**Hand-over note: visit to the logistics customer, indoor stock-taking**

They count containers by hand from lifting platforms, which is slow and puts people at height. They want a quadcopter drone that flies along the racks indoors, reads the label on each container and keeps clear of obstacles. We expect to build 20 a year.

What they need:

- Their transport stands take craft with 650 mm between opposite motors, so that is fixed.
- It is kept in a cupboard bay 1,000 x 1,000 mm and 400 mm high, ready to fly.
- Site safety allows 4 kg in the air, everything included.
- 13 minutes of hover on one charge.
- Room to add a 400 g instrument underneath later.
- Their software team has settled on a ranging kit, which we must fit: five stereo and ultrasonic bars, 170 x 20 x 16.2 mm, looking forward, back, left, right and down, and one processor, 78.5 x 53.5 x 14 mm, for 11 to 25 V. A label camera looks ahead.
- The rotors are guarded. It will brush walls and rack uprights, and may settle on a shelf's edge.
- It lands at up to 0.85 m/s with some sideways drift, and should survive a drop at 1.5 m/s.
- A safety pilot can take over by radio whatever the computer is doing. People on the floor must be able to tell nose from tail.
- The battery is changed by hand without tools. Their technician replaces a damaged rotor unit on site with hand tools, without opening the body.
- Dry halls with cardboard dust, air up to 40 °C.
- Parts and assembly for no more than 5,000 euros each, software apart.

We have the usual workshop for small machines: sheet work, printing in several plastics, machining, electronics assembly and welding. Moulders, foundries, composite makers, platers and heat treaters are within reach.

**Design reasoning**

**What 13 minutes allows**

The craft must hover for 13 minutes with its sensors running. I take a six-cell lithium polymer pack of 22.8 V and 5.7 Ah, 676 g, and land with 15% left, so 4.85 Ah is usable. At 3.6 kg I estimate 450 W for the rotors and 37 W for the electronics: 487 / 22.8 = 21.4 A, rising to 23 A as the pack empties. At a mean of 22.2 A that gives 13.1 minutes. So 3.6 kg is my take-off limit, although the site allows 4 kg.

**Four 13 inch rotors**

With 650 mm across the diagonal, neighbouring motors stand 460 mm apart, and 330 mm propellers leave 130 mm between tips. Ten inch propellers would make smaller guards, but induced power rises as diameter falls: 450 x 1.3 = 585 W, and about 10 minutes. Six rotors on the same circle could be 12 inch, with 20 mm between tips. Two more sets of motor, propeller, guard and controller add about 0.45 kg, and with the instrument the craft would pass 4 kg. Four it is.

Full thrust is 20.6 N a rotor, 82 N in all against 35 N of weight. Each rotor leans 3° about its arm, alternately left and right. At hover, 8.1 N x sin 3° x 0.325 m gives 0.14 N m of yaw, about as much as the rotor's own drag torque, for 0.1% of the lift.

**Direct-drive motors built round bought stators**

At 350 rpm/V the torque constant is 0.027 N m/A. Hover needs about 0.15 N m, or 5.5 A; the motor gives 0.22 N m without end. Full thrust needs 0.35 N m, or 13 A, from 20 A controllers. There is no reducer.

Wound stators, magnets and 684 bearings are bought. We turn the aluminium base and bell, the steel flux ring and a hardened 4 mm shaft. A complete bought motor would take less labour; ours opens at one clip for new bearings. The motors are open for cooling, which suits dry halls only. Four rubber grommets, squeezed by 17%, separate each motor from its mount.

**Plates and tubes: where cost decides the material**

The body is two 2 mm plates 28 mm apart, with a milled aluminium socket at each corner. Carbon laminate would be the stiff choice for plates and tubes. I choose phenolic laminate: it is much cheaper, about as light, and routs and drills easily. All six plates come from one sheet thickness.

The price is stiffness. Each arm is a 22 x 1 mm tube, with the motor's axis 176 mm beyond its collar. Taken as plain tube over that length, at 7 GPa, it gives 14 N/mm, so about 0.3 kg at its tip swings near 35 Hz. The proof load of 24.5 N bends it with 4.3 N m; over 331 mm³ that is 13 MPa.

The tube is bonded and riveted in an aluminium collar held by four M2.5 screws. The socket's threads set the lean, so all arms are alike and the sockets come in two hands. One socket screw is set back 1.5 mm, so a socket that is the right way up fits only its own corners. The speed controllers are taped into the sockets, which carry off their heat.

**Legs under the motors**

A central skid would stand in view of the sensors. A leg under each motor leaves the middle free and gives a track of about 450 mm. Each has 26 mm of travel, set by the drop at 1.5 m/s, against a spring of 3 N/mm with 12 N preload, more than its 8.8 N share of the weight, so it stands fully out.

At 3.6 kg and 0.85 m/s a leg must absorb 0.33 J, plus 0.10 J as the weight sinks. Spring and 8 N of ring friction take 0.43 J in 11.5 mm, at about 55 N. A fin braces the leg tube down to 58 mm above the ground, so 27 N of drift bends the 12 x 1 mm tube most at its pin holes, 62 mm up: 1.7 N m, or about 25 MPa.

**Guards that weigh little**

A full ring would also close the gaps between the rotors, but weighs more. I use a hoop over the outer 142° of each rotor, on four spokes, and so far leave openings some 285 mm wide between neighbouring guards. Its inner edge stands 39 mm outside the blade tips. The spokes pass about 25 mm under the blades and are 16 mm deep at the root. With half the craft's weight, 17 N, on the hoop right over one spoke, that spoke sees about 15 MPa.

**Nylon without tools**

Mounts, guards and leg bodies are needed 80 times a year, the battery cage and computer cover 20 times. No mould pays for itself at that rate, so these are laser sintered in PA12, with melted-in threads where screws must come out again. The guard lies on the diagonal of the printer's bed. Sensor brackets and lamp lenses are printed in PETG; the brackets lie on their side so that they bend along the layers.

**Battery above, sensors below**

A battery underneath would take the sensors' room. The pack slides in from the tail on top, onto 60 A contacts, and a nylon tongue catches it; about 6 N of thumb frees it. Regulator, radio and computer stack above.

Two aluminium rails carry the sensor bay below, with four bars round its edge and the fifth under a tray. The label camera hangs there on four silicone balls and swings at 35 Hz. The rotors hover at about 74 Hz, so some 30% of their shake passes. The lowest point between the legs, an aerial mast, is 37 mm above the floor, and 11 mm with the legs fully in.

**Supply, cables and the pilot's override**

A full pack gives 26.1 V, too much for the ranging processor, so two silicon diodes drop 1.6 V. Schottky diodes drop too little to replace them. The pilot's receiver goes straight to the flight board, not through the computer. Lamps are red at the nose and green at the tail.

Motor and lamp leads run inside each arm tube, with their plugs under a window in the upper plate. The four cables on the computer's right side are tied to a bridge behind their plugs, and the widest loop is routed over 50 mm outside the blade circle.

**Building and repairing it**

Sockets, rails, controllers and boards go on the lower plate, then the bare arms. Each rotor unit is built and wired on the bench and slid onto its tube. The sensor bay and tray follow, then the upper plate with the cage, the lid and the computer. Guards and propellers come last. To replace a rotor unit, undo a pinch screw and a lock screw, part two plugs and pull the rubber grommet out of the tube's root; the body stays shut.

**Check against the brief**

- 650 mm between opposite motors: met.
- Cupboard: met, at about 879 x 874 x 349 mm.
- 4 kg: met without the instrument, at an estimated 3.3 kg; with it, about 3.7 kg. Heavier guards may bring these to 3.6 and 4.0 kg, which leaves no slack with the instrument; to be weighed.
- 13 minutes: 13.1 on paper at 3.6 kg, with no slack; to be tested.
- 400 g instrument: missed. The bay is rated for it, but has no fixing or supply for it yet, and counting wires the craft weighs about 3.34 kg, which leaves 260 g. The tray is 85 mm above the floor, or 52 mm with the legs in and the arms bent, so the customer must also say how big the instrument is. The full 400 g cuts hover to about 12.4 minutes. It needs screw holes in the bay and a fused outlet; will the customer accept 12.4 minutes with it, or 11.3 if heavier guards use up the 260 g?
- Ranging kit and label camera: fitted and supplied within range. Reading labels and keeping clear of obstacles in flight are to be tested.
- Guards: they keep the blades off a flat wall; how hard a knock they stand is to be tested. Missed for uprights: one that is narrower than the 285 mm opening between two guards can enter it and reach the blades. The hoop also lies below the blades, so an edge at blade height can reach them. Crosspieces must close the openings, and they and the hoops must reach from below the blades to above them; their added weight, 260 g at most together with the other changes, and the sensors' view past them are to be worked out. For the shelf's edge, I estimate that 28 N upward could bring a spoke to the blades; to be tested.
- Landing at 0.85 m/s: the travel is met on paper when all four feet touch together, with 11.5 of 26 mm used; the arm tube's strength isn't shown. The worst drift is along the arm: 55 N upward and 27 N at the foot put 9.7 + 4.5 = 14.2 N m, or 43 MPa, into the tube. Its maker must state what it bears, once and over many landings, before release. A landing on one foot first is to be tested.
- Drop at 1.5 m/s: the travel is met on paper when all four feet touch together; the tube's strength is open here too. With 15 mm of travel the legs would bottom and the load on each would rise to about 144 N, which means 25 N m and 77 MPa in the arm tube, perhaps beyond what phenolic tube bears. Over 26 mm, spring and friction can take 1.53 J against 1.38 J at 4.0 kg, at no more than 98 N or 52 MPa. The mast then clears the floor by 11 mm, less about 7 mm by which the arms bend; to be tested.
- Pilot's override: its wiring bypasses the computer; the flight software is to be tested. The only stop on board is the battery's button. That lies between the rear rotors, so one latching switch on the pilot's transmitter is set as the stop: the flight board then holds all four rotors at zero throttle until the pilot arms it again. This too is to be tested.
- Nose from tail: met by colour; missed for people with weak red-green vision. The tail lamps must flash, so that colour isn't needed, but one line from the flight board switches all four lamps. Either the green lamp boards need a flasher of their own or the power board needs a second switch; which is to be worked out.
- Battery by hand: met. Rotor unit with hand tools, body shut: met.
- Dust and 40 °C: to be tested, also on the 8 mm of each leg's plunger that stands bare between tube and foot cup.
- 5,000 euros: not costed; parts and hours must be added up before release. Phenolic laminate, one sheet thickness, sintered nylon and identical arms serve it; building our own motors works against it.

Two more weak spots: the arms' 35 Hz lies close to the soft mounts of the flight board, at 37 Hz, and of the label camera, at 35 Hz, so run-up needs a vibration test. Each bell must also be balanced, and the brief lists no equipment for that: a balancing machine, or a shop that has one, must be found first.

The model that follows doesn't yet have the guards' crosspieces and taller hoops, the flashing tail lamps, or the instrument's fixing and supply. These hold up its release.

design.py (build123d, millimetres) builds the pieces and their assembly, and ends with product, the parts list, where each made piece names the folder of its shop programs. Its other words: bodies: what moves as one, the first standing still; joins: how the copies of a body hold; joints: a tree, each at 0 in the pose drawn; after: joints that move first; stops: copies that meet at the end of a range; springs: their two ends; order: each copy with the way it comes from, and how far; show: about six seconds of the product at work; comes_out: pulls right out; limbs: a latch, tab or flap that bends as part of its piece; yearly: how many are made in a year; spec: the ratings, loads, sizes and flows of such a product; drives: what moves each axis; tools: tool points with their payload; balances: it walks, flies, swims or balances; harnesses: wires and cables with their ends, holds and runs, cut to length. Part 1 of 3:

FILE: design.py
"""Warehouse inventory quadcopter: 650 mm airframe, four guarded rotors, five-way stereo and ultrasonic ranging, label camera.

x is the craft's right, y forward, z up. The battery's face and the green lamps are at the tail.
"""

import math

from build123d import *


# ---- Airframe
DIAGONAL = 650
MOTOR_R = DIAGONAL / 2
ARM_Z = 165
ARM_ANGLES = (45, 135, 225, 315)  # front right, front left, rear left, rear right
HANDS = (1, -1, 1, -1)  # 1: the rotor turns anticlockwise from above
CANT = 3  # about the arm, so that thrust helps the rotor's drag in yaw
PLATE_T, FRAME_GAP = 2, 28
FLOOR_Z, CEILING_Z = ARM_Z - FRAME_GAP / 2, ARM_Z + FRAME_GAP / 2
BELLY_Z, BACK_Z = FLOOR_Z - PLATE_T, CEILING_Z + PLATE_T
FRAME_HALF, FRAME_ARM_W, FRAME_BLEND, PLATE_CORNER = 80, 44, 14, 2
PLATE_SETBACK = 0.6  # the plates end short of the sockets, so that each arm's flange bears on metal only
WINDOW_R = 4
LOWER_WINDOWS = [(0, 0, 26, 26), (63, -14, 22, 22), (63, 14, 22, 22)]  # x, y, width, length
UPPER_WINDOWS = [(0, 0, 64, 64), (0, 60, 56, 24), *[(x, y, 20, 26) for x in (-64, 64) for y in (-16, 16)]]
PLUG_WINDOW_R, PLUG_WINDOW = 110, (24, 26)  # pliers reach the motor's and the lamp's plug here, so a pod or an arm is changed with the frame shut
ARROW_R, ARROW_L, ARROW_W, ARROW_CORNER = 86, 26, 16, 2.2  # an arrowhead by each arm points the way its blades sweep past the frame
GROMMET_AT, GROMMET_HOLE, GROMMET_BORE = (-63, 0), 14, 10

# ---- Fasteners
M3_CLEAR, M25_CLEAR, BOARD_HOLE = 3.4, 2.9, 3.2
PITCH = {2.5: 0.45, 3: 0.5}
INSERT_D, INSERT_L, INSERT_HOLE = 4, 4, 6.8
SPACER_D, SPACER_L = 6, 4
WASHER_D, WASHER_T = 7, 0.5
POST_THREAD, POST_STUD = 8, 6

# ---- Mouths of the sockets on bought units: width, height, depth
MOUTHS = {"USB-A": (12.5, 5.2, 12), "micro USB": (7.5, 2.8, 6), "barrel": (6, 6, 9.5), "MR30": (12, 5.8, 6), "JST PH 2": (6.2, 4.8, 4.5),
          "JST GH 2": (4.2, 4.5, 3), "JST GH 3": (5.4, 4.5, 3), "JST GH 10": (14.2, 4.5, 3)}

# ---- Arm root: x along the arm from the craft's centre, z from the arm's axis
SOCKET_X0, SOCKET_X1, SOCKET_W = 76, 131, 40
SOCKET_CHEEK, SOCKET_WALL, SOCKET_FLOOR, SOCKET_FILLET = 6, 8, 1.2, 5.5
SOCKET_SCREW_Y, SOCKET_KEY = 17, 1.5  # one screw is set back, so a socket fits the plates only where its hand belongs
SOCKET_SCREWS = [(SOCKET_X0 + 4, -SOCKET_SCREW_Y), (SOCKET_X0 + 4, SOCKET_SCREW_Y), (SOCKET_X1 - 5, -SOCKET_SCREW_Y), (SOCKET_X1 - 5 - SOCKET_KEY, SOCKET_SCREW_Y)]
SOCKET_THREAD, SOCKET_PILOT = 7.5, 9.5
CHEEK_WINDOWS, CHEEK_WINDOW = (92.5, 112.5), (17, 19, 3.5)  # stations; length, height, corner
TUBE_D, TUBE_WALL, TUBE_SEAT = 22, 1, 30  # the tube is sold ground to 22 h9
COLLAR_D, COLLAR_PLAY, COLLAR_BORE = 25, 0.05, 22.3  # glass beads in the epoxy keep the bond line at 0.15
COLLAR_IN, COLLAR_OUT = 13, 18
RIVET_D, RIVET_HOLE, RIVET_AT = 3, 3.1, 10  # a rivet clocks the tube in its collar and backs up the bond
FLANGE, FLANGE_T = (36, 30, 5), 4  # width, height, corner
FLANGE_SCREWS = [(u, v) for u in (-12, 12) for v in (-10, 10)]
FLANGE_THREAD, FLANGE_PILOT = 5, 6.4
TUBE_X0 = SOCKET_X1 + COLLAR_OUT - TUBE_SEAT
TUBE_SHORT = 15  # the tube ends this far inboard of the motor's axis
TUBE_L = MOTOR_R - TUBE_SHORT - TUBE_X0
TUBE_KEY_W, TUBE_KEY_L, TUBE_KEY_PLAY = 6, 12, 0.2  # two notches take the mount's keys: a knock on leg or guard can't turn the rotor over
BUNG_D, BUNG_L, BUNG_BORE, BUNG_SLIT, BUNG_X = 20.6, 5, 5.2, 1, 131  # slit, to slip over the threaded leads; 0.6 tight in the tube
ESC_X0, ESC_L, ESC_W, ESC_H = 72, 30, 24, 12
ESC_Z = SOCKET_FLOOR - FRAME_GAP / 2
ESC_PORT_Z, ESC_GROOVES, ESC_GROOVE_PITCH = 7, 6, 3.4

# ---- Motor mount: x outboard from the motor's axis, z from the arm's axis
MOUNT_R, MOUNT_FOOT_R = 19, 18.5
MOUNT_TOP, MOUNT_WAIST, MOUNT_BOTTOM, MOUNT_DECK = 15.5, -4.5, -15, 3
MOUNT_ROOM, MOUNT_ROOM_CORNER, MOUNT_BOSS_R = 26.6, 4.4, 4.2
CLAMP_D, CLAMP_BORE, CLAMP_SLIT, CLAMP_RELIEF_Z = 27.5, 22.2, 2, -7
PINCH_X, PINCH_Z, PINCH_HALF, PINCH_LUG, PINCH_SPOT_D = -33, -15.5, 7, (12, 13, 4), 8.4  # 0.25 N m puts 14 MPa under the washers
LOCK_BOSS_D, LOCK_HOLE = 9, 3.3  # over the pinch screw, a second screw enters a hole in the tube: the pod can't come off
TUBE_RIVET_Z, TUBE_LOCK_Z = SOCKET_X1 + RIVET_AT - TUBE_X0, MOTOR_R + PINCH_X - TUBE_X0
LEG_SCREWS = [(0, -13.2), (0, 13.2)]
LEAD_X, LEAD_WINDOW = 10.6, (17, 8.4, 2)  # where the phase leads drop out of the motor; their plug passes the window
MOTOR_PLATE_W, MOTOR_PLATE_T = 7.4, 1.5
# Motor, sleeves and plate are screwed solid and touch the deck only through four grommets, which keep the motor's whine out of the arm.
SLEEVE_D, SLEEVE_L = 4.5, 6
DAMPER_D, DAMPER_NECK, DAMPER_LIP = 8, 6, 1.8  # the lips are squeezed by 17%
DAMPER_GAP = (SLEEVE_L - MOUNT_DECK) / 2  # air reaches the motor's vents through it
MOTOR_PLATE_Z = MOUNT_TOP - MOUNT_DECK - DAMPER_GAP - MOTOR_PLATE_T
SNOUT_X, SNOUT_W, SNOUT_TOP = 26, 18, 3.5
LAMP_W, LAMP_H, LAMP_BOARD_X, LENS_X, LENS_RIM_T, LENS_L = 14, 16.4, 17, 22.8, 1.5, 7
LAMP_Z = MOUNT_BOTTOM + LAMP_H / 2
SLOT_PLAY = 0.25
PCB_T = 1.6

# ---- 3510 outrunner, 12 slots, 14 poles, 350 rpm/V: z from the base's underside
MOTOR_Z = MOUNT_TOP + DAMPER_GAP
MOTOR_D, MOTOR_H, MOTOR_PCD = 41.8, 28.5, 25
MOTOR_SCREWS = [(MOTOR_PCD / 2 * math.cos(math.radians(a)), MOTOR_PCD / 2 * math.sin(math.radians(a))) for a in range(45, 360, 90)]
BASE_D, BASE_T, BASE_BEVEL = 40, 5, 2
SHOULDER_D, BOSS_D, BOSS_TOP, BASE_BORE = 15, 12.96, 21, 7.5
CLIP_ROOM_D, CLIP_ROOM_H = 15, 1.8
BASE_VENT_R, BASE_VENT = 11.5, (10, 6)
BEARING_BORE, BEARING_D, BEARING_W = 4, 9, 4  # bearing 684
BEARING_SEAT, JOURNAL_D = 8.995, 3.994  # K6 and g5: the outer rings are lightly pressed, and the shaft slides in the inner ones
BEARING_Z = (2, BOSS_TOP - BEARING_W)
SHIM_T, CLIP_T, GROOVE_D, GROOVE_W = 0.5, 0.6, 3.2, 0.65  # groove to DIN 6799 size 3.2
SHIM_Z = BEARING_Z[0] - SHIM_T
WAVE_GAP, WAVE_FREE = 0.5, 0.8  # a wave washer takes up the stack, and holds the clip on its bearing as the thrust does
SHAFT_COLLAR_D, SHAFT_COLLAR_T = 5.6, 1
STATOR_D, STATOR_BORE, STATOR_H, STATOR_Z, SLOTS, TOOTH_W = 35, 13, 10, 8, 12, 2.6
YOKE_D, SHOE_T, SLOT_MOUTH = 18, 1.3, 2
WINDING_Z, COIL_R, COIL_L, COIL_W, COIL_END = 5.6, 10.6, 5.2, 5.4, 1.8
POLES, AIR_GAP, MAGNET_W, BOND = 14, 0.45, 7, 0.02
COMB_H, COMB_GAP = 1.5, MAGNET_W + 0.1  # teeth on the bell's rim space the magnets
RING_WALL, RING_Z, RING_H = 1.6, 7, 14.5  # the wall carries half a pole's flux at under 1.7 T
RING_BORE = MOTOR_D - 2 * RING_WALL
BELL_Z, BELL_ROOM_D, BELL_WEB_Z = STATOR_Z + STATOR_H, 36.6, BOSS_TOP + WAVE_GAP + SHAFT_COLLAR_T
BELL_RIM_Z, BELL_CROWN_Z = 23.5, 26
BELL_VENTS, BELL_VENT_R, BELL_VENT_D = 10, 15.3, 5
SHAFT_Z0, SHAFT_Z1, SHAFT_PRESS_D = -0.5, 38.5, 4.025  # pressed into the bell's 4 H7 up to its collar
LEAD_IN = 0.3

# ---- Propeller, 13 x 4.5 inch
PROP_D, PROP_PITCH, PROP_ROOT_ANGLE = 330, 114.3, 21
HUB_D, HUB_H, HUB_BORE, CAP_T, CAP_BEVEL = 24, 8, 4.1, 3, 1.8
PROP_SCREWS, PROP_HOLE = [(-6, 0), (6, 0)], 3.2
BLADE = [(9, 13, 4), (22, 18, 3.6), (45, 29, 3), (70, 31, 2.6), (100, 27, 2.1), (130, 21, 1.6), (152, 15, 1.2), (PROP_D / 2, 7, 0.8)]  # radius, chord, thickness
BLADE_Z, ROTOR_POSE = 3, 25

# ---- Guard
GUARD_R, GUARD_Z, GUARD_CORNER = 206, 31, 14
SPOKE_ANGLE, GUARD_END_ANGLE = 25.5, 71
HOOP_SECTION, SPOKE_ROOT_SECTION, SPOKE_KNEE_SECTION, SPOKE_TIP_SECTION = (4.8, 7.5), (6, 16), (4.5, 9), (4, 5.5)  # width, height
SPOKE_KNEE_R, SPOKE_KNEE_Z = 176, 19
GUARD_HUB_T, GUARD_EAR, SPOT_FACE = 6, 6, 0.3
GUARD_SCREWS = [(-90, -0.5), (0, 10), (90, -0.5)]  # angle, height
GUARD_SKEW = 45  # the guard lies on the diagonal of the printer's bed

# ---- Leg
LEG_L, LEG_D, LEG_BORE, STROKE = 165, 12, 10, 26  # a drop at 1.5 m/s sets the stroke
LEG_FLANGE_T, LEG_SOCKET_L, LEG_SOCKET_D, LEG_SEAT = 3, 16, (19, 16), 12.3
LEG_TOP = MOUNT_BOTTOM - LEG_FLANGE_T
FIN = [(LEG_TOP, 15.5, 12, 15), (-60, 12.7, 9.4, 12.5), (-107, 9.8, 6, 9)]  # z, x, depth, width
FIN_RING_D, FIN_RING_H = 15, 8
PIN_D, PIN_L, PIN_Z = 2, 14, FIN[-1][0] + FIN_RING_H / 2
PAD_D, PAD_T = 16, 3
CUP_D, CUP_H, CUP_BORE, CUP_FLOOR = 17, 25, 13, 5
CUP_GROOVES, CUP_GROOVE_W, CUP_GROOVE_D = (5, 10, 15), 2, 16
CUP_RECESS_D, CUP_RECESS_H = 6.5, 2
CUP_Z = PAD_T - LEG_L
PLUNGER_Z = CUP_Z + CUP_FLOOR
FRICTION_RING = (7.5, 1.5)  # O-ring: bore, cord; squeezed by 18%, it damps the leg with about 8 N
BUMP_RING = (9.5, 1.8)  # O-ring that cushions the end of the stroke
RING_GROOVE_D, RING_GROOVE_W, RING_GROOVE_Z = 7.55, 2, 59
BLEED_D, BLEED_Z = 0.6, -40  # vents and throttles the air above the plunger
LEG_TUBE_L = LEG_TOP - PLUNGER_Z - BUMP_RING[1] - STROKE
PLUNGER_D, PLUNGER_L, PLUNGER_THREAD, PLUNGER_PILOT = 9.7, 62, 8.5, 11
SLOT_W, SLOT_L = 2.5, STROKE + PIN_D + 1
SLOT_Z = PIN_Z + PIN_D / 2 - SLOT_L / 2 - PLUNGER_Z
SPRING_D, SPRING_WIRE, SPRING_COILS, SPRING_PRELOAD = 9, 1.4, 29, 4  # 3 N/mm, 12 N as fitted
SPRING_Z = PLUNGER_Z + PLUNGER_L
SPRING_L = LEG_TOP - SPRING_Z

# ---- Boards between the plates
POWER_Z = FLOOR_Z + SPACER_L
FLIGHT_BALL = {"d": 9.5, "height": 10, "neck": 4.3, "lip": 7, "grip": PCB_T}  # on four of them the 15 g flight board swings at 37 Hz, half the rotors' hovering speed
FLIGHT_Z = POWER_Z + PCB_T + FLIGHT_BALL["height"]
POWER_HALF, POWER_DIAGONAL, POWER_LOBE = 44, 40, (-11, 20, 62)  # lobe: from x, to x, front edge
FLIGHT_HALF = 25
FLIGHT_BALLS = [(x * (FLIGHT_HALF - 5.2), y * (FLIGHT_HALF - 5.2)) for x in (-1, 1) for y in (-1, 1)]
BAROMETER_AT, BAROMETER_FOAM = (-10, 11), (10, 9, 6)
POWER_HOLES = [(26, -11), (11, 26), (-26, 11), (-11, -26), (14.5, 55)]
DRIVE_OUTLET, LAMP_OUTLET, AUX_OUTLET, THROTTLE_PORT = -12.5, 9.5, -3, 11.5  # along their board's edge, anticlockwise from its middle
FLIGHT_PORTS = {"computer": (0, -8), "trigger": (0, 2), "vision": (180, -6), "power": (270, 1), "receiver": (270, -9.5), "battery": (90, -11)}  # heading, place along that edge
RECEIVER, RECEIVER_Y, RECEIVER_PORT = (46, 20, 22), -70, (-15, 17)
MAST_FOOT, MAST_ROOT, MAST_TIP, MAST_L, MAST_X = (10, 6, 3), (6, 4.8), (3, 2.2), 48, 38
QUARTER_WAVE = 31  # the bare tip of each receiver aerial

# ---- Battery and its cage: z from the battery's centre
PACK_VOLTS, BATTERY_Z = 22.8, 206
BATTERY_W, BATTERY_H, BATTERY_Y0, BATTERY_Y1 = 86, 36, -86, 54
BATTERY_FACE = (90, 38, 12)
BUTTON_X, GAUGE_X, GAUGE_PITCH = -22, 11, 9
CAGE_PLAY, CAGE_WALL, CAGE_LEDGE, CAGE_POST_D = 0.4, 2.4, 8, 9.5
POSTS = [(x, y) for x in (-50, 50) for y in (-50, 50)]
CAGE_MOUTH_Y = POSTS[0][1] - 4
LID_Z = 228
CAGE_WINDOW, CAGE_WINDOW_PITCH, CAGE_WINDOWS = (23, 26, 5), 29, 3
CAGE_FLARE, CAGE_FLARE_L = 1.2, 4
KEY_X, KEY_W, KEY_H = 38, 2.4, 2  # a rib on one runner, so that the pack can't go in upside down
KEY_SETBACK, KEY_POINT = 6, 5  # the mouth centres the pack before it meets the rib's point
CONTACT_Y, CONTACT_BODY, CONTACT_SCREW_X, BLADE_X = 61, (44, 4, 16), 17, 3.6
BLADE_T, BLADE_H, BLADE_IN, BLADE_TAIL = 1.5, 10, 8, 3
DATA_PIN_D, DATA_PIN_X, DATA_PIN_PITCH, DATA_PIN_IN = 1.2, -10.5, 4, 5  # the pack's SMBus, which mates after the blades
LATCH_W, LATCH_T, LATCH_ROOT, LATCH_TIP, LATCH_TOP = 30, 3, -34, BATTERY_Y0 - 17, -19.8  # its tip is the thumb tab: 6 N, clear of the pack's first 2 mm of travel
BARB_Y, BARB_L, BARB_BITE, BARB_PLAY, LATCH_BEAM_W = -73, 8, 1.6, 0.6, 14
LATCH_STOP_Y = -66  # here the upper plate stops the tongue, with the barb 0.5 clear of the pack
LATCH_SWING = round(math.degrees(math.atan((BATTERY_Z + LATCH_TOP - LATCH_T - BACK_Z) / (LATCH_ROOT - LATCH_STOP_Y))), 1)

# ---- Upper deck
DECK_HALF, DECK_CORNER, POST_L = 55, 5, 35
SHELF_Z = LID_Z + PLATE_T
DECK_Z = SHELF_Z + POST_L
COVER_Z, COVER_H, COVER_WALL = DECK_Z + PLATE_T, 26, 1.6
LID_WINDOWS, DECK_WINDOWS = [(0, 32, 76, 26), (18, -38, 44, 16)], [(4, 0, 62, 64)]
COMPUTER_X, COMPUTER_SIZE = 9, (86, 88)
COMPUTER_EDGE, COMPUTER_Z = COMPUTER_X + COMPUTER_SIZE[0] / 2, COVER_Z + SPACER_L
COMPUTER_HOLES = [(COMPUTER_X + x, y) for x in (-39, 39) for y in (-40, 40)]
PORT_Z = 6  # above the computer board's underside
SIDE_PORTS = {"camera": 29, "vision": 8, "serial": -10, "supply": -26}
RADIO_PORT_X = -14
COOLER, COOLER_X = (50, 50, 8), 2
CHIP_SIDE, CHIP_H, COOLER_GAPS, COOLER_PITCH = 28, 1.5, 12, 4
COOLER_Z = COMPUTER_Z + PCB_T + CHIP_H
FAN_SIDE, FAN_H, FAN_HUB_D, FAN_BLADES = 40, 7, 16, 7
FAN_HEADER_AT, FAN_HEADER_H = (-29, 12), 4.2
VENT_W, VENT_PITCH, INLET_VENTS, INLET_L, OUTLET_VENTS, OUTLET_L = 3.5, 5.5, 7, 36, 12, 15
NOTCH_W, NOTCH_H = {"camera": 18, "vision": 18, "serial": 10, "supply": 12}, 15.5
COVER_COLUMN, COVER_RECESS_D, COVER_RECESS_H = 12, 6.2, 4
COVER_SPYHOLES, COVER_SPYHOLE_D, CARD_SLOT = [(-36, 10), (-36, 19)], 2.5, (14, 3, 1, 31, 4)  # in the rear face; slot: width, height, corner, x, z
BRIDGE_X, BRIDGE_T, BRIDGE_ARM_W = 81, 3, 8
TIE_X, FINGER, FINGER_HEAD = 93, (8, 4), (2.5, 7)  # length, width
USB_D = 3.2
BRIDGE_TOP = COMPUTER_Z + PORT_Z - 5  # the plugs slide out over it
REGULATOR_AT, REGULATOR_SIZE = (11, -6), (48, 40)
REGULATOR_HOLES = [(x, y) for x in (-20, 20) for y in (-16, 16)]
REGULATOR_PORTS = (6, -5)  # inlet and outlet on its right edge
RADIO_AT, RADIO = (-29, -24), (28, 48, 14)
AERIAL_Y, AERIAL_REACH, AERIAL_LEAN, AERIAL_L = -40, 27, 6, 112

# ---- Sensor bay
RAIL_L, RAIL_H, RAIL_T, RAIL_Y, RAIL_SCREW_X = 80, 20, 6, 66, 28
RAIL_WINDOWS, RAIL_WINDOW_H, RAIL_WINDOW_R = [(-RAIL_SCREW_X, 16), (0, 32), (RAIL_SCREW_X, 16)], 10, 3.5  # x, length
RAIL_SCREWS = [(x, y) for y in (-RAIL_Y, RAIL_Y) for x in (-RAIL_SCREW_X, RAIL_SCREW_X)]
BAY_Y, BAY_HALF, BAY_CORNER = -15, 85, 12
BAY_Z = BELLY_Z - RAIL_H - PLATE_T
BAY_WINDOWS = [(61, -21, 34, 80), (61, 33, 34, 18), (-61, -11, 34, 100), (0, 26, 72, 56), (0, -84, 84, 18), (0, -33, 48, 36)]
BAR_L, BAR_H, BAR_T, BAR_BASELINE, BAR_SCREW_X, BAR_PORT_X = 170, 20, 16.2, 150, 62, 25
BAR_BACK, BAR_THREAD, BEZEL_D, BEZEL_H = 86, 7, 14, 1.5
SONAR_X, SONAR_D, SONAR_PROUD, SONAR_SUNK = 16.5, 16, 3, 7
BRACKET_W, BRACKET_T, BRACKET_REACH, BRACKET_DROP, BRACKET_HOLE = 13, 3, 14, 15, 9
VISION, VISION_Y = (78.5, 53.5, 14), -33
VISION_Z = BAY_Z - SPACER_L - VISION[2] / 2
VISION_HOLES = [(x, y) for x in (-32, 32) for y in (-18, 18)]
VISION_PORTS = {"front": (-30, 90), "down": (-15, 90), "usb": (8, 90), "right": (-10, 0), "left": (-16, 180), "serial": (4, 180), "supply": (17, 180), "rear": (26, 270),
                "spare 1": (-26, 270), "spare 2": (-9, 270)}  # place along its face, heading
VISION_GROOVES, VISION_GROOVE_PITCH, VISION_THREAD = 13, 5, 4.6
TRAY_POST_L = 40
TRAY_Z = BAY_Z - TRAY_POST_L - PLATE_T
TRAY_W, TRAY_Y0, TRAY_Y1, TRAY_CORNER = 112, -76, 106, 6
TRAY_POSTS = [(x, y) for x in (-50, 50) for y in (-70, 54)]
DOWN_BAR_Y = 5
TRAY_WINDOWS = [(31, -12, 32, 100), (-31, -12, 32, 100), (-31, 85, 32, 26), (0, DOWN_BAR_Y + BAR_PORT_X, 11, 22)]

# ---- Label camera: under the tray, beside the downward bar and below the front sonars' 60 degree beam
CAMERA_X, CAMERA_Y, CAMERA_Z, CAMERA_SIDE, CAMERA_L = 35, 88, 67, 29, 30
CAMERA_SCREWS, CAMERA_THREAD = [(0, -6), (0, 6)], 6
CAMERA_LENS = [(0, 0), (18, 0), (18, 4), (12, 4), (12, 9), (15, 9), (15, 16), (12, 16), (8, 14), (0, 14)]  # holder and M12 x 0.5 lens
CAMERA_USB_Z, CAMERA_TRIGGER_Z = 5, -6
ISOLATORS = [(x, y) for x in (-15, 15) for y in (-12, 12)]
CAMERA_BALL = {"d": 12, "height": 9, "neck": 5.8, "lip": 9, "grip": PLATE_T}  # on four of them the camera swings at 35 Hz
BALL_LIP_T, BALL_WALL = 1.5, 1
HANGER_Z, HANGER_RIM = TRAY_Z + PLATE_T + CAMERA_BALL["height"], 5.5
HANGER_W, HANGER_L, HANGER_FLOOR, HANGER_PLAY = 14, 24, 3, 2.5

UP = (Align.CENTER, Align.CENTER, Align.MIN)
DOWN = (Align.CENTER, Align.CENTER, Align.MAX)
FLIP = Rot(180, 0, 0)


def facing(heading, x=0, y=0, z=0):
    """A place whose z axis lies level along the heading, with its y axis up."""
    return Pos(x, y, z) * Rot(0, 0, heading + 90) * Rot(90, 0, 0)


def vision_port(name):
    along, heading = VISION_PORTS[name]
    half_x, half_y = VISION[0] / 2, VISION[1] / 2
    return facing(heading, *{0: (half_x, along), 90: (along, half_y), 180: (-half_x, along), 270: (along, -half_y)}[heading])


ROOTS = [Pos(0, 0, ARM_Z) * Rot(0, 0, angle) for angle in ARM_ANGLES]
TUBES = [root * Rot(hand * CANT, 0, 0) for root, hand in zip(ROOTS, HANDS)]
TIPS = [tube * Pos(MOTOR_R, 0, 0) for tube in TUBES]
MOTORS = [tip * Pos(0, 0, MOTOR_Z) for tip in TIPS]
ROTORS = [motor * Rot(0, 0, ROTOR_POSE) for motor in MOTORS]
BAR_NAMES = ("right", "front", "left", "rear", "down")
SIDE_BARS = [Pos(0, BAY_Y, BAY_Z - BAR_H / 2) * Rot(0, 0, heading) * facing(0, BAR_BACK) for heading in range(0, 360, 90)]
BARS = [*SIDE_BARS, Pos(0, DOWN_BAR_Y, TRAY_Z) * Rot(0, 0, 90) * FLIP]
BRACKETS = [bar * Pos(x, 0, 0) for bar in SIDE_BARS for x in (-BAR_SCREW_X, BAR_SCREW_X)]
BRACKET_BOLTS = [tuple((bracket * Pos(0, 0, -BRACKET_HOLE)).position)[:2] for bracket in BRACKETS]
REGULATOR_BOLTS = [(REGULATOR_AT[0] + x, REGULATOR_AT[1] + y) for x, y in REGULATOR_HOLES]
VISION_BOLTS = [(x, VISION_Y + y) for x, y in VISION_HOLES]
ISOLATOR_HOLES = [(CAMERA_X + x, CAMERA_Y + y) for x, y in ISOLATORS]
FRAME_SCREWS = [tuple((root * Pos(x, hand * y)).position)[:2] for root, hand in zip(ROOTS, HANDS) for x, y in SOCKET_SCREWS]
PINCH_SEATS = [facing(270, PINCH_X, -PINCH_HALF, PINCH_Z), facing(90, PINCH_X, PINCH_HALF, PINCH_Z)]
GUARD_SEATS = [Rot(0, 0, angle) * facing(0, MOUNT_R, 0, z) for angle, z in GUARD_SCREWS]
DATA_PINS = [Pos(DATA_PIN_X, side * DATA_PIN_PITCH / 2) for side in (-1, 1)]
MASTS = [ROOTS[2] * facing(90, SOCKET_X1 - 6, SOCKET_W / 2), Pos(MAST_X, TRAY_Y0, TRAY_Z) * FLIP]  # one level at the tail, one plumb under the tray


# ---- Features that many pieces share
def bore(d, depth):
    """A flat-bottomed hole into the face at each current location."""
    Cylinder(d / 2, depth, align=DOWN, mode=Mode.SUBTRACT)


def recess(width, height, depth):
    Box(width, height, depth, align=DOWN, mode=Mode.SUBTRACT)


def tapped(d, thread, pilot):
    bore(d, thread)
    bore(d - PITCH[d], pilot)


def lead_in(d, size=0.5):
    Cone(d / 2, d / 2 + size, size, align=DOWN, mode=Mode.SUBTRACT)


def half_section(points):
    """The sketch that a round piece is revolved from: (diameter, z) corners."""
    with BuildSketch(Plane.XZ) as sketch:
        Polygon(*[(d / 2, z) for d, z in points], align=None)
    return sketch.sketch


def ring(outer, inner, height):
    with BuildPart() as part:
        Cylinder(outer / 2, height, align=UP)
        Hole(inner / 2)
    return part.part


def grommet(inner, neck, rim, panel, lip):
    with BuildPart() as part:
        revolve(half_section([(inner, -lip), (rim, -lip), (rim, 0), (neck, 0), (neck, panel), (rim, panel), (rim, panel + lip), (inner, panel + lip)]), Axis.Z)
    return part.part


def rounded(width, length, corner, x=0, y=0):
    with BuildSketch() as sketch:
        with Locations((x, y)):
            RectangleRounded(width, length, corner)
    return sketch.sketch


def plate(outline, holes, windows=(), thickness=PLATE_T, hole=M3_CLEAR):
    with BuildPart() as part:
        extrude(outline, thickness)
        for x, y, width, length in windows:
            extrude(rounded(width, length, WINDOW_R, x, y), thickness, mode=Mode.SUBTRACT)
        with Locations(*holes):
            Hole(hole / 2)
    return part.part


# ---- Centre frame
def frame_outline():
    with BuildSketch() as sketch:
        Rectangle(2 * FRAME_HALF, 2 * FRAME_HALF)
        for angle in ARM_ANGLES[:2]:
            Rectangle(2 * (SOCKET_X1 - PLATE_SETBACK), FRAME_ARM_W, rotation=angle)
        fillet([v for v in sketch.vertices() if math.hypot(v.X, v.Y) > SOCKET_X1], PLATE_CORNER)
        fillet([v for v in sketch.vertices() if abs(max(abs(v.X), abs(v.Y)) - FRAME_HALF) < 0.01], FRAME_BLEND)
    return sketch.sketch


def arrowhead():
    with BuildSketch() as sketch:
        Polygon((-0.35 * ARROW_L, ARROW_W / 2), (-0.35 * ARROW_L, -ARROW_W / 2), (0.65 * ARROW_L, 0), align=None)
        fillet(sketch.vertices(), ARROW_CORNER)
    return sketch.sketch


def make_lower_plate():
    with BuildPart() as part:
        add(plate(frame_outline(), [*FRAME_SCREWS, *POWER_HOLES, *RAIL_SCREWS], LOWER_WINDOWS))
        with Locations(GROMMET_AT):
            Hole(GROMMET_HOLE / 2)
    return part.part


def make_upper_plate():
    latch_notch = (0, -FRAME_HALF, LATCH_W + 2 * WINDOW_R + 2, 2 * (FRAME_HALF + LATCH_STOP_Y))
    with BuildPart() as part:
        add(plate(frame_outline(), [*FRAME_SCREWS, *POSTS], [*UPPER_WINDOWS, latch_notch]))
        with BuildSketch():
            with PolarLocations(PLUG_WINDOW_R, len(ARM_ANGLES), ARM_ANGLES[0]):
                RectangleRounded(*PLUG_WINDOW, WINDOW_R)
        extrude(amount=PLATE_T, mode=Mode.SUBTRACT)
        for angle, hand in zip(ARM_ANGLES, HANDS):
            extrude(Rot(0, 0, angle) * Pos(ARROW_R, 0) * Rot(0, 0, -90 * hand) * arrowhead(), PLATE_T, mode=Mode.SUBTRACT)
    return part.part


def socket_outline():
    return rounded(SOCKET_X1 - SOCKET_X0, SOCKET_W, PLATE_CORNER, (SOCKET_X0 - SOCKET_X1) / 2)


def socket_pocket():
    """The speed controller's bay, which is open toward the craft's centre."""
    length = SOCKET_X1 - SOCKET_X0 + SOCKET_WALL
    return rounded(length, SOCKET_W - 2 * SOCKET_CHEEK, SOCKET_FILLET, -SOCKET_WALL - length / 2)


def make_arm_socket_ccw():
    """Origin: the arm's axis at the face that takes the collar. Its four threads set the cant, so all arms are alike."""
    with BuildPart() as part:
        extrude(socket_outline(), FRAME_GAP / 2, both=True)
        extrude(Pos(0, 0, ESC_Z) * socket_pocket(), FRAME_GAP, mode=Mode.SUBTRACT)
        with BuildSketch(Plane.XZ):
            with Locations(*[(x - SOCKET_X1, 0) for x in CHEEK_WINDOWS]):
                RectangleRounded(*CHEEK_WINDOW)
        extrude(amount=SOCKET_W, both=True, mode=Mode.SUBTRACT)
        with Locations(facing(0)):
            bore(COLLAR_D, SOCKET_WALL + SOCKET_FILLET)
            lead_in(COLLAR_D)
            with Locations(*[Rot(0, 0, CANT) * Pos(u, v) for u, v in FLANGE_SCREWS]):
                tapped(2.5, FLANGE_THREAD, FLANGE_PILOT)
        with Locations(*[(x - SOCKET_X1, y) for x, y in SOCKET_SCREWS]):
            with Locations(Pos(0, 0, FRAME_GAP / 2), FLIP * Pos(0, 0, FRAME_GAP / 2)):
                tapped(3, SOCKET_THREAD, SOCKET_PILOT)
    return part.part


def make_arm_socket_cw():
    with BuildPart() as part:
        add(make_arm_socket_ccw())
        mirror(about=Plane.XZ, mode=Mode.REPLACE)
    return part.part


def make_arm_collar():
    """Bonded and riveted on the tube; its spigot centres in the socket and its flange is screwed to it."""
    spigot, lip, stop, c = COLLAR_D - COLLAR_PLAY, TUBE_D - 2 * TUBE_WALL, COLLAR_OUT - TUBE_SEAT, LEAD_IN
    with BuildPart() as part:
        extrude(rounded(*FLANGE), FLANGE_T)
        Hole(COLLAR_D / 2 - 0.5)
        revolve(half_section([(lip, -COLLAR_IN), (spigot - 1, -COLLAR_IN), (spigot, 0.5 - COLLAR_IN), (spigot, FLANGE_T / 2), (COLLAR_D, FLANGE_T / 2), (COLLAR_D, COLLAR_OUT - 0.5), (COLLAR_D - 1, COLLAR_OUT),
                              (COLLAR_BORE + 2 * c, COLLAR_OUT), (COLLAR_BORE, COLLAR_OUT - c), (COLLAR_BORE, stop), (lip, stop)]), Axis.Z)
        with Locations(*FLANGE_SCREWS):
            Hole(M25_CLEAR / 2)
        with Locations(facing(0, COLLAR_D / 2, 0, RIVET_AT)):
            bore(RIVET_HOLE, COLLAR_D / 2)
    return part.part


def make_arm_tube():
    with BuildPart() as part:
        add(ring(TUBE_D, TUBE_D - 2 * TUBE_WALL, TUBE_L))
        with BuildSketch(Plane.YZ):
            with Locations((0, TUBE_L)):
                SlotOverall(2 * TUBE_KEY_L, TUBE_KEY_W, rotation=90)
        extrude(amount=TUBE_D, both=True, mode=Mode.SUBTRACT)
        with Locations(facing(0, TUBE_D / 2, 0, TUBE_RIVET_Z)):
            bore(RIVET_HOLE, TUBE_D / 2)
        with Locations(facing(90, z=TUBE_LOCK_Z)):  # through both walls: the arm fits either way up
            Hole(LOCK_HOLE / 2)
    return part.part


def make_tube_grommet():
    with BuildPart() as part:
        with BuildSketch():
            Circle(BUNG_D / 2)
            Circle(BUNG_BORE / 2, mode=Mode.SUBTRACT)
            Rectangle(BUNG_SLIT, BUNG_D, align=(Align.CENTER, Align.MIN), mode=Mode.SUBTRACT)
        extrude(amount=BUNG_L)
    return part.part


# ---- Arm tip
def make_motor_mount():
    """A cup, open below, that clamps on the tube. The leg closes it and traps the lamp."""
    tube_end, clamp_end, deck = -TUBE_SHORT, -TUBE_SHORT - TUBE_SEAT, MOUNT_TOP - MOUNT_DECK
    slit_end = -MOUNT_R - 2
    with BuildPart() as part:
        revolve(half_section([(0, MOUNT_BOTTOM), (2 * MOUNT_FOOT_R, MOUNT_BOTTOM), (2 * MOUNT_R, MOUNT_WAIST), (2 * MOUNT_R, MOUNT_TOP), (0, MOUNT_TOP)]), Axis.Z)
        # Tube clamp with its lug and the lock screw's boss
        revolve(facing(0) * half_section([(0, clamp_end), (CLAMP_D - 1.2, clamp_end), (CLAMP_D, clamp_end + 5), (CLAMP_D, 0), (0, 0)]), Axis.X)
        with BuildSketch(Plane.XZ):
            with Locations((PINCH_X, PINCH_Z + 2)):
                RectangleRounded(*PINCH_LUG)
        extrude(amount=PINCH_HALF, both=True)
        with Locations((PINCH_X, 0)):
            Cylinder(LOCK_BOSS_D / 2, MOUNT_TOP, align=UP)
        # Lamp snout
        extrude(Pos(0, 0, MOUNT_BOTTOM) * rounded(SNOUT_X, SNOUT_W, 2, SNOUT_X / 2), SNOUT_TOP - MOUNT_BOTTOM)
        # Room for screws and leads
        with BuildSketch(Plane.XY.offset(MOUNT_BOTTOM)):
            RectangleRounded(MOUNT_ROOM, MOUNT_ROOM, MOUNT_ROOM_CORNER)
            with Locations(*LEG_SCREWS):
                Circle(MOUNT_BOSS_R, mode=Mode.SUBTRACT)
        extrude(amount=deck - MOUNT_BOTTOM, mode=Mode.SUBTRACT)
        with Locations(facing(180, clamp_end)):
            bore(CLAMP_BORE, tube_end - clamp_end)
            bore(TUBE_D - 5, -clamp_end - 8)
            lead_in(CLAMP_BORE, 0.4)
        # Keys for the tube's notches
        for side in (-1, 1):
            with BuildSketch(Plane.XZ.offset(side * (TUBE_D - TUBE_WALL) / 2)):
                with Locations((tube_end, 0)):
                    SlotOverall(2 * (TUBE_KEY_L - TUBE_KEY_PLAY), TUBE_KEY_W - TUBE_KEY_PLAY)
                    Rectangle(TUBE_KEY_L, TUBE_KEY_W, align=(Align.MIN, Align.CENTER), mode=Mode.SUBTRACT)
            extrude(amount=1.2, both=True)
        # Slits, and the seats of the pinch screw's washers
        with Locations(((clamp_end + slit_end) / 2, 0, 0)):
            recess(slit_end - clamp_end, CLAMP_SLIT, CLAMP_D)
        with Locations((slit_end, 0, CLAMP_RELIEF_Z)):
            recess(CLAMP_SLIT, CLAMP_D, CLAMP_D)
        with Locations(*PINCH_SEATS):
            bore(M3_CLEAR, PINCH_HALF)
            Cylinder(PINCH_SPOT_D / 2, 6, align=UP, mode=Mode.SUBTRACT)
        # Lamp tunnel, with slots for board and lens
        with Locations((SNOUT_X - 8, 0, MOUNT_BOTTOM)):
            Box(18, LAMP_W - 2, LAMP_H - 1, align=UP, mode=Mode.SUBTRACT)
        for x, thickness in ((LAMP_BOARD_X, PCB_T), (LENS_X, LENS_RIM_T)):
            with Locations((x + thickness / 2, 0, MOUNT_BOTTOM)):
                Box(thickness + 2 * SLOT_PLAY, LAMP_W + 2 * SLOT_PLAY, LAMP_H + SLOT_PLAY, align=UP, mode=Mode.SUBTRACT)
        # Motor face: four grommets on a 25 mm circle, and the window for the phase leads
        with BuildSketch(Plane.XY.offset(deck)):
            with Locations(*MOTOR_SCREWS):
                Circle(DAMPER_NECK / 2)
            with Locations(((MOUNT_ROOM - LEAD_WINDOW[0]) / 2, 0)):
                RectangleRounded(*LEAD_WINDOW)
        extrude(amount=MOUNT_DECK, mode=Mode.SUBTRACT)
        # Inserts for leg, lock screw and guard
        with Locations(*[Pos(x, y, MOUNT_BOTTOM) * FLIP for x, y in LEG_SCREWS], Pos(PINCH_X, 0, MOUNT_TOP), *GUARD_SEATS):
            bore(INSERT_D, INSERT_HOLE)
    return part.part


def make_motor_plate():
    """Bears on the grommets' lower lips, and keeps the motor on if they fail"""
    with BuildPart() as part:
        with BuildSketch() as cross:
            for angle in (45, 135):
                SlotCenterToCenter(MOTOR_PCD, MOTOR_PLATE_W, rotation=angle)
            fillet(cross.vertices().sort_by_distance((0, 0, 0))[:4], 3)
        extrude(amount=MOTOR_PLATE_T)
        with Locations(*MOTOR_SCREWS):
            Hole(M3_CLEAR / 2)
    return part.part


def make_motor_damper():
    return grommet(SLEEVE_D, DAMPER_NECK, DAMPER_D, MOUNT_DECK, DAMPER_LIP)


def make_lamp_lens():
    with BuildPart() as part:
        Box(LAMP_W, LAMP_H, LENS_RIM_T, align=UP)
        with Locations((0, -0.6)):
            Box(LAMP_W - 2.4, LAMP_H - 1.2, LENS_L, align=UP)
        fillet(part.edges().group_by(Axis.Z)[-1], 2.5)
    return part.part


def make_lamp_board():
    with BuildPart() as part:
        extrude(rounded(LAMP_W, LAMP_H, 1), PCB_T)
    return part.part


def guard_section(angle, radius, z, size):
    with BuildSketch(Plane(Rot(0, 0, GUARD_SKEW + angle) * facing(0, radius, 0, z))) as sketch:
        RectangleRounded(*size, 0.35 * size[0])
    return sketch.sketch


def make_guard():
    """A hoop round the outer side of the rotor, whose ends return as spokes to a collar on the mount."""
    def polar(radius, angle):
        return Vector(radius, 0, GUARD_Z).rotate(Axis.Z, GUARD_SKEW + angle)

    sweep_back = math.degrees(math.asin(GUARD_CORNER / (GUARD_R - GUARD_CORNER)))
    straight = (GUARD_R - GUARD_CORNER) * math.cos(math.radians(sweep_back))
    arc, skew = GUARD_END_ANGLE - sweep_back, Rot(0, 0, GUARD_SKEW)
    with BuildPart() as part:
        # Hoop
        with BuildLine() as path:
            RadiusArc(polar(straight, -GUARD_END_ANGLE), polar(GUARD_R, -arc), -GUARD_CORNER)
            ThreePointArc(polar(GUARD_R, -arc), polar(GUARD_R, 0), polar(GUARD_R, arc))
            RadiusArc(polar(GUARD_R, arc), polar(straight, GUARD_END_ANGLE), -GUARD_CORNER)
        sweep(guard_section(-GUARD_END_ANGLE, straight, GUARD_Z, HOOP_SECTION), path.wire())
        # Spokes: deep at the root, they stay 25 under the blades and turn up outside their tips
        root_z = MOUNT_TOP - SPOKE_ROOT_SECTION[1] / 2 - 0.5
        for side in (-1, 1):
            for angle, knee, tip, size in ((GUARD_END_ANGLE, SPOKE_KNEE_R - 10, straight, HOOP_SECTION), (SPOKE_ANGLE, SPOKE_KNEE_R, GUARD_R, SPOKE_TIP_SECTION)):
                loft([guard_section(side * angle, MOUNT_R + 1, root_z, SPOKE_ROOT_SECTION), guard_section(side * angle, knee, SPOKE_KNEE_Z, SPOKE_KNEE_SECTION),
                      guard_section(side * angle, tip, GUARD_Z, size)], ruled=True)
        # Collar, notched over the lamp
        for radius, mode in ((MOUNT_R + GUARD_HUB_T, Mode.ADD), (MOUNT_R, Mode.SUBTRACT)):
            with BuildSketch(Plane(skew * Pos(0, 0, MOUNT_WAIST))):
                with BuildLine():
                    ThreePointArc((0, -radius), (radius, 0), (0, radius))
                    Polyline((0, radius), (-GUARD_EAR, radius), (-GUARD_EAR, -radius), (0, -radius))
                make_face()
            extrude(amount=MOUNT_TOP - MOUNT_WAIST, mode=mode)
        with Locations(skew * Pos(MOUNT_R, 0, SNOUT_TOP + SLOT_PLAY)):
            recess(SNOUT_X, SNOUT_W + 2 * SLOT_PLAY, SNOUT_TOP - MOUNT_BOTTOM)
        with Locations(*[skew * seat * Pos(0, 0, GUARD_HUB_T - SPOT_FACE) for seat in GUARD_SEATS]):
            bore(M3_CLEAR, GUARD_HUB_T + 1)
            Cylinder(3.1, 2, align=UP, mode=Mode.SUBTRACT)
    return part.part


# ---- Motor
def make_motor_base():
    c = LEAD_IN
    lower_seat, upper_seat = BEARING_Z[0] + BEARING_W, BEARING_Z[1]
    with BuildPart() as part:
        revolve(half_section([(CLIP_ROOM_D, 0), (BASE_D - 2 * BASE_BEVEL, 0), (BASE_D, BASE_BEVEL), (BASE_D, BASE_T), (SHOULDER_D, BASE_T), (SHOULDER_D, STATOR_Z), (BOSS_D, STATOR_Z),
                              (BOSS_D, BOSS_TOP - c), (BOSS_D - 2 * c, BOSS_TOP), (BEARING_SEAT + 2 * c, BOSS_TOP), (BEARING_SEAT, BOSS_TOP - c), (BEARING_SEAT, upper_seat), (BASE_BORE, upper_seat),
                              (BASE_BORE, lower_seat), (BEARING_SEAT, lower_seat), (BEARING_SEAT, CLIP_ROOM_H + c), (BEARING_SEAT + 2 * c, CLIP_ROOM_H), (CLIP_ROOM_D, CLIP_ROOM_H)]), Axis.Z)
        with BuildSketch():
            with PolarLocations(BASE_VENT_R, 4):
                SlotOverall(*BASE_VENT, rotation=90)
        extrude(amount=BASE_T, mode=Mode.SUBTRACT)
        with Locations(*MOTOR_SCREWS):
            Hole(1.5)
    return part.part


def make_motor_bell():
    spigot, shoulder, rim, c = RING_BORE - 2 * BOND, RING_Z + RING_H, BELL_Z - COMB_H, LEAD_IN
    with BuildPart() as part:
        revolve(half_section([(BEARING_BORE + 2 * c, BELL_WEB_Z), (BELL_ROOM_D, BELL_WEB_Z), (BELL_ROOM_D, rim), (spigot - 2 * c, rim), (spigot, rim + c), (spigot, shoulder), (MOTOR_D, shoulder),
                              (MOTOR_D, BELL_RIM_Z), (HUB_D, BELL_CROWN_Z), (HUB_D, MOTOR_H), (BEARING_BORE, MOTOR_H), (BEARING_BORE, BELL_WEB_Z + c)]), Axis.Z)
        with Locations((0, 0, BELL_Z)):
            with PolarLocations(BELL_ROOM_D / 2, POLES):
                recess(COMB_GAP, COMB_GAP, COMB_H)
        with Locations((0, 0, MOTOR_H)):
            with PolarLocations(BELL_VENT_R, BELL_VENTS):
                bore(BELL_VENT_D, MOTOR_H)
            with Locations(*PROP_SCREWS):  # propeller seat: two M3 at 12 mm
                bore(3, MOTOR_H)
    return part.part


def make_flux_ring():
    return ring(MOTOR_D, RING_BORE, RING_H)


def make_motor_shaft():
    d, groove, collar, c = JOURNAL_D, SHIM_Z, BELL_WEB_Z - SHAFT_COLLAR_T, LEAD_IN
    with BuildPart() as part:
        revolve(half_section([(0, SHAFT_Z0), (d - 2 * c, SHAFT_Z0), (d, SHAFT_Z0 + c), (d, groove - GROOVE_W), (GROOVE_D, groove - GROOVE_W), (GROOVE_D, groove), (d, groove), (d, collar),
                              (SHAFT_COLLAR_D, collar), (SHAFT_COLLAR_D, BELL_WEB_Z), (SHAFT_PRESS_D, BELL_WEB_Z), (SHAFT_PRESS_D, MOTOR_H), (d, MOTOR_H), (d, SHAFT_Z1 - c),
                              (d - 2 * c, SHAFT_Z1), (0, SHAFT_Z1)]), Axis.Z)
    return part.part


def make_propeller_cap():
    with BuildPart() as part:
        Cylinder(HUB_D / 2, CAP_T, align=UP)
        chamfer(part.edges().sort_by(Axis.Z)[-1], CAP_BEVEL)
        Hole(HUB_BORE / 2)
        with Locations(*PROP_SCREWS):
            Hole(PROP_HOLE / 2)
    return part.part


def make_stator_core():
    with BuildPart() as part:
        with BuildSketch():
            Circle(STATOR_D / 2)
            Circle(STATOR_D / 2 - SHOE_T, mode=Mode.SUBTRACT)
            with PolarLocations(STATOR_D / 2, SLOTS, 180 / SLOTS):
                Rectangle(3 * SHOE_T, SLOT_MOUTH, mode=Mode.SUBTRACT)
            with PolarLocations((STATOR_D + YOKE_D) / 4 - SHOE_T / 2, SLOTS):
                Rectangle((STATOR_D - YOKE_D) / 2, TOOTH_W)
            Circle(YOKE_D / 2)
            Circle(STATOR_BORE / 2, mode=Mode.SUBTRACT)
        extrude(amount=STATOR_H)
    return part.part


def make_stator_winding():
    """Twelve coils and the ring of links beneath them."""
    with BuildPart() as part:
        with BuildSketch(*[Plane(Rot(0, 0, 360 * k / SLOTS) * facing(0, COIL_R, 0, STATOR_H / 2)) for k in range(SLOTS)]):
            RectangleRounded(COIL_W, STATOR_H + 2 * COIL_END, 2)
            Rectangle(TOOTH_W, STATOR_H, mode=Mode.SUBTRACT)
        extrude(amount=COIL_L)
        revolve(half_section([(17.6, WINDING_Z - STATOR_Z), (24, WINDING_Z - STATOR_Z), (24, -1), (17.6, -1)]), Axis.Z)
    return part.part


def make_magnet():
    with BuildPart() as part:
        with BuildSketch():
            Circle(RING_BORE / 2 - BOND)
            Circle(STATOR_D / 2 + AIR_GAP, mode=Mode.SUBTRACT)
            Rectangle(RING_BORE, MAGNET_W, align=(Align.MIN, Align.CENTER), mode=Mode.INTERSECT)
        extrude(amount=STATOR_H)
    return part.part


def make_shaft_clip():
    with BuildPart() as part:
        with BuildSketch():
            Circle(3.5)
            Circle(GROOVE_D / 2, mode=Mode.SUBTRACT)
            Polygon((0, -1.2), (4, -1.7), (4, 1.7), (0, 1.2), align=None, mode=Mode.SUBTRACT)
        extrude(amount=CLIP_T)
    return part.part


def make_propeller(hand):
    with BuildPart() as part:
        Cylinder(HUB_D / 2, HUB_H, align=UP)
        for heading in (0, 180):
            for radius, chord, thickness in BLADE:
                twist = min(math.degrees(math.atan(PROP_PITCH / (2 * math.pi * radius))), PROP_ROOT_ANGLE)
                with BuildSketch(Plane(Rot(0, 0, heading) * facing(0, radius, 0, BLADE_Z) * Rot(0, 0, hand * twist))):
                    with BuildLine():
                        Spline((-chord / 2, 0), (hand * chord / 8, thickness), (chord / 2, 0))
                        Line((chord / 2, 0), (-chord / 2, 0))
                    make_face()
            loft()
        Hole(HUB_BORE / 2)
        with Locations(*PROP_SCREWS):
            Hole(PROP_HOLE / 2)
    return part.part

# ---- Leg
def make_leg_body():
    """The mount's floor, the leg tube's socket, and the fin that braces the tube from outboard."""
    with BuildPart() as part:
        with BuildSketch(Plane.XY.offset(LEG_TOP)):
            Circle(MOUNT_FOOT_R)
            add(rounded(SNOUT_X, SNOUT_W, 2, SNOUT_X / 2))
        extrude(amount=LEG_FLANGE_T)
        chamfer(part.edges().group_by(Axis.Z)[0], 1)
        extrude(Pos(0, 0, MOUNT_BOTTOM) * rounded(MOUNT_ROOM - 0.5, 2 * (LEG_SCREWS[1][1] - MOUNT_BOSS_R) - 0.5, 3), 1.5)  # pilot
        chamfer(part.edges().group_by(Axis.Z)[-1], 0.5)
        revolve(half_section([(0, LEG_TOP), (LEG_SOCKET_D[0], LEG_TOP), (LEG_SOCKET_D[1], LEG_TOP - LEG_SOCKET_L), (0, LEG_TOP - LEG_SOCKET_L)]), Axis.Z)
        with Locations((LEG_SOCKET_D[0] / 2, 0, LEG_TOP)):  # web between socket and fin
            Box(8, 6, LEG_SOCKET_L - 2, align=DOWN)
        for z, x, depth, width in FIN:
            with BuildSketch(Plane.XY.offset(z)):
                with Locations((x, 0)):
                    RectangleRounded(depth, width, 0.4 * depth)
        loft()
        with Locations((0, 0, PIN_Z)):
            Cylinder(FIN_RING_D / 2, FIN_RING_H)
            Cylinder(PIN_D / 2 + 0.2, FIN_RING_D + 1, rotation=(90, 0, 0), mode=Mode.SUBTRACT)
        with Locations((0, 0, LEG_TOP)):
            bore(LEG_SEAT, LEG_L)
        with Locations(Pos(0, 0, LEG_TOP - LEG_SOCKET_L) * FLIP, Pos(0, 0, FIN[-1][0]) * FLIP):
            lead_in(LEG_SEAT, 0.4)
        with Locations(*[(x, y, MOUNT_BOTTOM) for x, y in LEG_SCREWS]):
            bore(M3_CLEAR, LEG_FLANGE_T)
    return part.part


def make_leg_tube():
    with BuildPart() as part:
        Cylinder(LEG_D / 2, LEG_TUBE_L, align=DOWN)
        Hole(LEG_BORE / 2)
        with Locations(facing(90, z=PIN_Z - LEG_TOP)):
            Hole(PIN_D / 2)
        with Locations(facing(90, 0, LEG_D / 2, BLEED_Z - LEG_TOP)):
            bore(BLEED_D, LEG_D / 2)
    return part.part


def make_leg_plunger():
    with BuildPart() as part:
        Cylinder(PLUNGER_D / 2, PLUNGER_L, align=UP)
        chamfer(part.edges().filter_by(GeomType.CIRCLE), LEAD_IN)
        with BuildSketch(Plane.XZ):
            with Locations((0, SLOT_Z)):
                SlotOverall(SLOT_L, SLOT_W, rotation=90)
        extrude(amount=PLUNGER_D, both=True, mode=Mode.SUBTRACT)
        with Locations((0, 0, RING_GROOVE_Z - RING_GROOVE_W / 2)):
            add(ring(LEG_BORE, RING_GROOVE_D, RING_GROOVE_W), mode=Mode.SUBTRACT)
        with Locations(FLIP):
            tapped(3, PLUNGER_THREAD, PLUNGER_PILOT)
    return part.part


def make_foot_cup():
    with BuildPart() as part:
        Cylinder(CUP_D / 2, CUP_H, align=UP)
        chamfer(part.edges().sort_by(Axis.Z)[-1], 1)
        for z in CUP_GROOVES:
            revolve(half_section([(CUP_GROOVE_D, z), (CUP_D, z), (CUP_D, z + CUP_GROOVE_W), (CUP_GROOVE_D, z + CUP_GROOVE_W)]), Axis.Z, mode=Mode.SUBTRACT)
        with Locations((0, 0, CUP_H)):
            bore(CUP_BORE, CUP_H - CUP_FLOOR)
            bore(M3_CLEAR, CUP_H)
        with Locations(FLIP):
            bore(CUP_RECESS_D, CUP_RECESS_H)
    return part.part


def make_foot_pad():
    with BuildPart() as part:
        Cone(6.7, PAD_D / 2, PAD_T, align=DOWN)
    return part.part


def make_leg_spring():
    return ring(SPRING_D, SPRING_D - 2 * SPRING_WIRE, SPRING_L)


# ---- Boards
def make_power_board():
    x0, x1, front = POWER_LOBE
    with BuildSketch() as outline:
        Rectangle(2 * POWER_HALF, 2 * POWER_HALF)
        Rectangle(2 * POWER_DIAGONAL, 2 * POWER_DIAGONAL, rotation=45, mode=Mode.INTERSECT)
        with Locations((x0, 0)):
            Rectangle(x1 - x0, front, align=Align.MIN)
        fillet(outline.vertices(), 1)
    with BuildPart() as part:
        add(plate(outline.sketch, POWER_HOLES, thickness=PCB_T, hole=BOARD_HOLE))
        with Locations(*FLIGHT_BALLS):
            Hole(FLIGHT_BALL["neck"] / 2)
    return part.part


def make_flight_board():
    return plate(rounded(2 * FLIGHT_HALF, 2 * FLIGHT_HALF, 4), FLIGHT_BALLS, thickness=PCB_T, hole=FLIGHT_BALL["neck"])


def make_barometer_foam():
    """Open-cell foam, stuck down round the barometer, keeps light and rotor wash off it"""
    width, length, height = BAROMETER_FOAM
    with BuildPart() as part:
        extrude(rounded(width, length, 2), height)
    return part.part


def make_regulator_board():
    return plate(rounded(*REGULATOR_SIZE, 3), REGULATOR_HOLES, thickness=PCB_T, hole=BOARD_HOLE)


def make_speed_controller():
    with BuildPart() as part:
        extrude(rounded(ESC_L, ESC_W, 2, ESC_L / 2), ESC_H)
        with Locations((ESC_L / 2 - 3, 0, ESC_H)):
            with GridLocations(0, ESC_GROOVE_PITCH, 1, ESC_GROOVES):
                recess(ESC_L - 10, ESC_GROOVE_PITCH / 2, 1.5)
        with Locations(facing(0, ESC_L, 0, ESC_PORT_Z)):
            recess(*MOUTHS["MR30"])
    return part.part


def make_receiver():
    width, length, height = RECEIVER
    with BuildPart() as part:
        Box(*RECEIVER, align=UP)
        fillet(part.edges().filter_by(Axis.Y), 2)
        with Locations(facing(90, RECEIVER_PORT[0], length / 2, RECEIVER_PORT[1])):
            recess(*MOUTHS["JST GH 3"])
        with Locations(facing(270, 3, -length / 2, height / 2 - 1)):
            recess(10, 15, 0.6)  # status window
    return part.part


def make_aerial_mast():
    """The wire lies along its face at y = 0"""
    with BuildPart() as part:
        Box(*MAST_FOOT, align=(Align.CENTER, Align.MAX, Align.MIN))
        for z, size in ((MAST_FOOT[2], MAST_ROOT), (MAST_L, MAST_TIP)):
            with BuildSketch(Plane.XY.offset(z)):
                Rectangle(*size, align=(Align.CENTER, Align.MAX))
        loft()
    return part.part


# ---- Battery
def make_battery():
    face_w, face_h, face_t = BATTERY_FACE
    with BuildPart() as part:
        extrude(facing(90, y=BATTERY_Y0) * rounded(face_w, face_h, 4), face_t)
        chamfer(part.edges().group_by(Axis.Y)[0], 1.2)
        extrude(facing(90, y=BATTERY_Y0 + face_t) * rounded(BATTERY_W, BATTERY_H, 3), BATTERY_Y1 - BATTERY_Y0 - face_t)
        chamfer(part.edges().group_by(Axis.Y)[-1], 1.5)
        with BuildSketch(Plane(facing(270, y=BATTERY_Y0))):  # power button and four-step gauge
            with Locations((BUTTON_X, 0)):
                Circle(8)
                Circle(6, mode=Mode.SUBTRACT)
            with Locations((GAUGE_X, 0)):
                with GridLocations(GAUGE_PITCH, 0, 4, 1):
                    SlotOverall(13, 3.5, rotation=90)
        extrude(amount=-1.2, mode=Mode.SUBTRACT)
        with Locations(Pos(0, BARB_Y + BARB_L / 2, -BATTERY_H / 2) * FLIP):
            recess(LATCH_W + 2 * (BARB_PLAY + CAGE_PLAY), BARB_L + 2 * BARB_PLAY, 2)
        with Locations(facing(90, KEY_X, BATTERY_Y1, -BATTERY_H / 2)):
            recess(KEY_W + 2 * CAGE_PLAY, 2 * (KEY_H + CAGE_PLAY), BATTERY_Y1 - BATTERY_Y0 - face_t)
        with Locations(*[facing(90, x, BATTERY_Y1) for x in (-BLADE_X, BLADE_X)]):
            recess(BLADE_T, BLADE_H + 1, BLADE_IN + 1)
        with Locations(*[facing(90, y=BATTERY_Y1) * pin for pin in DATA_PINS]):
            bore(DATA_PIN_D, DATA_PIN_IN + 1)
    return part.part
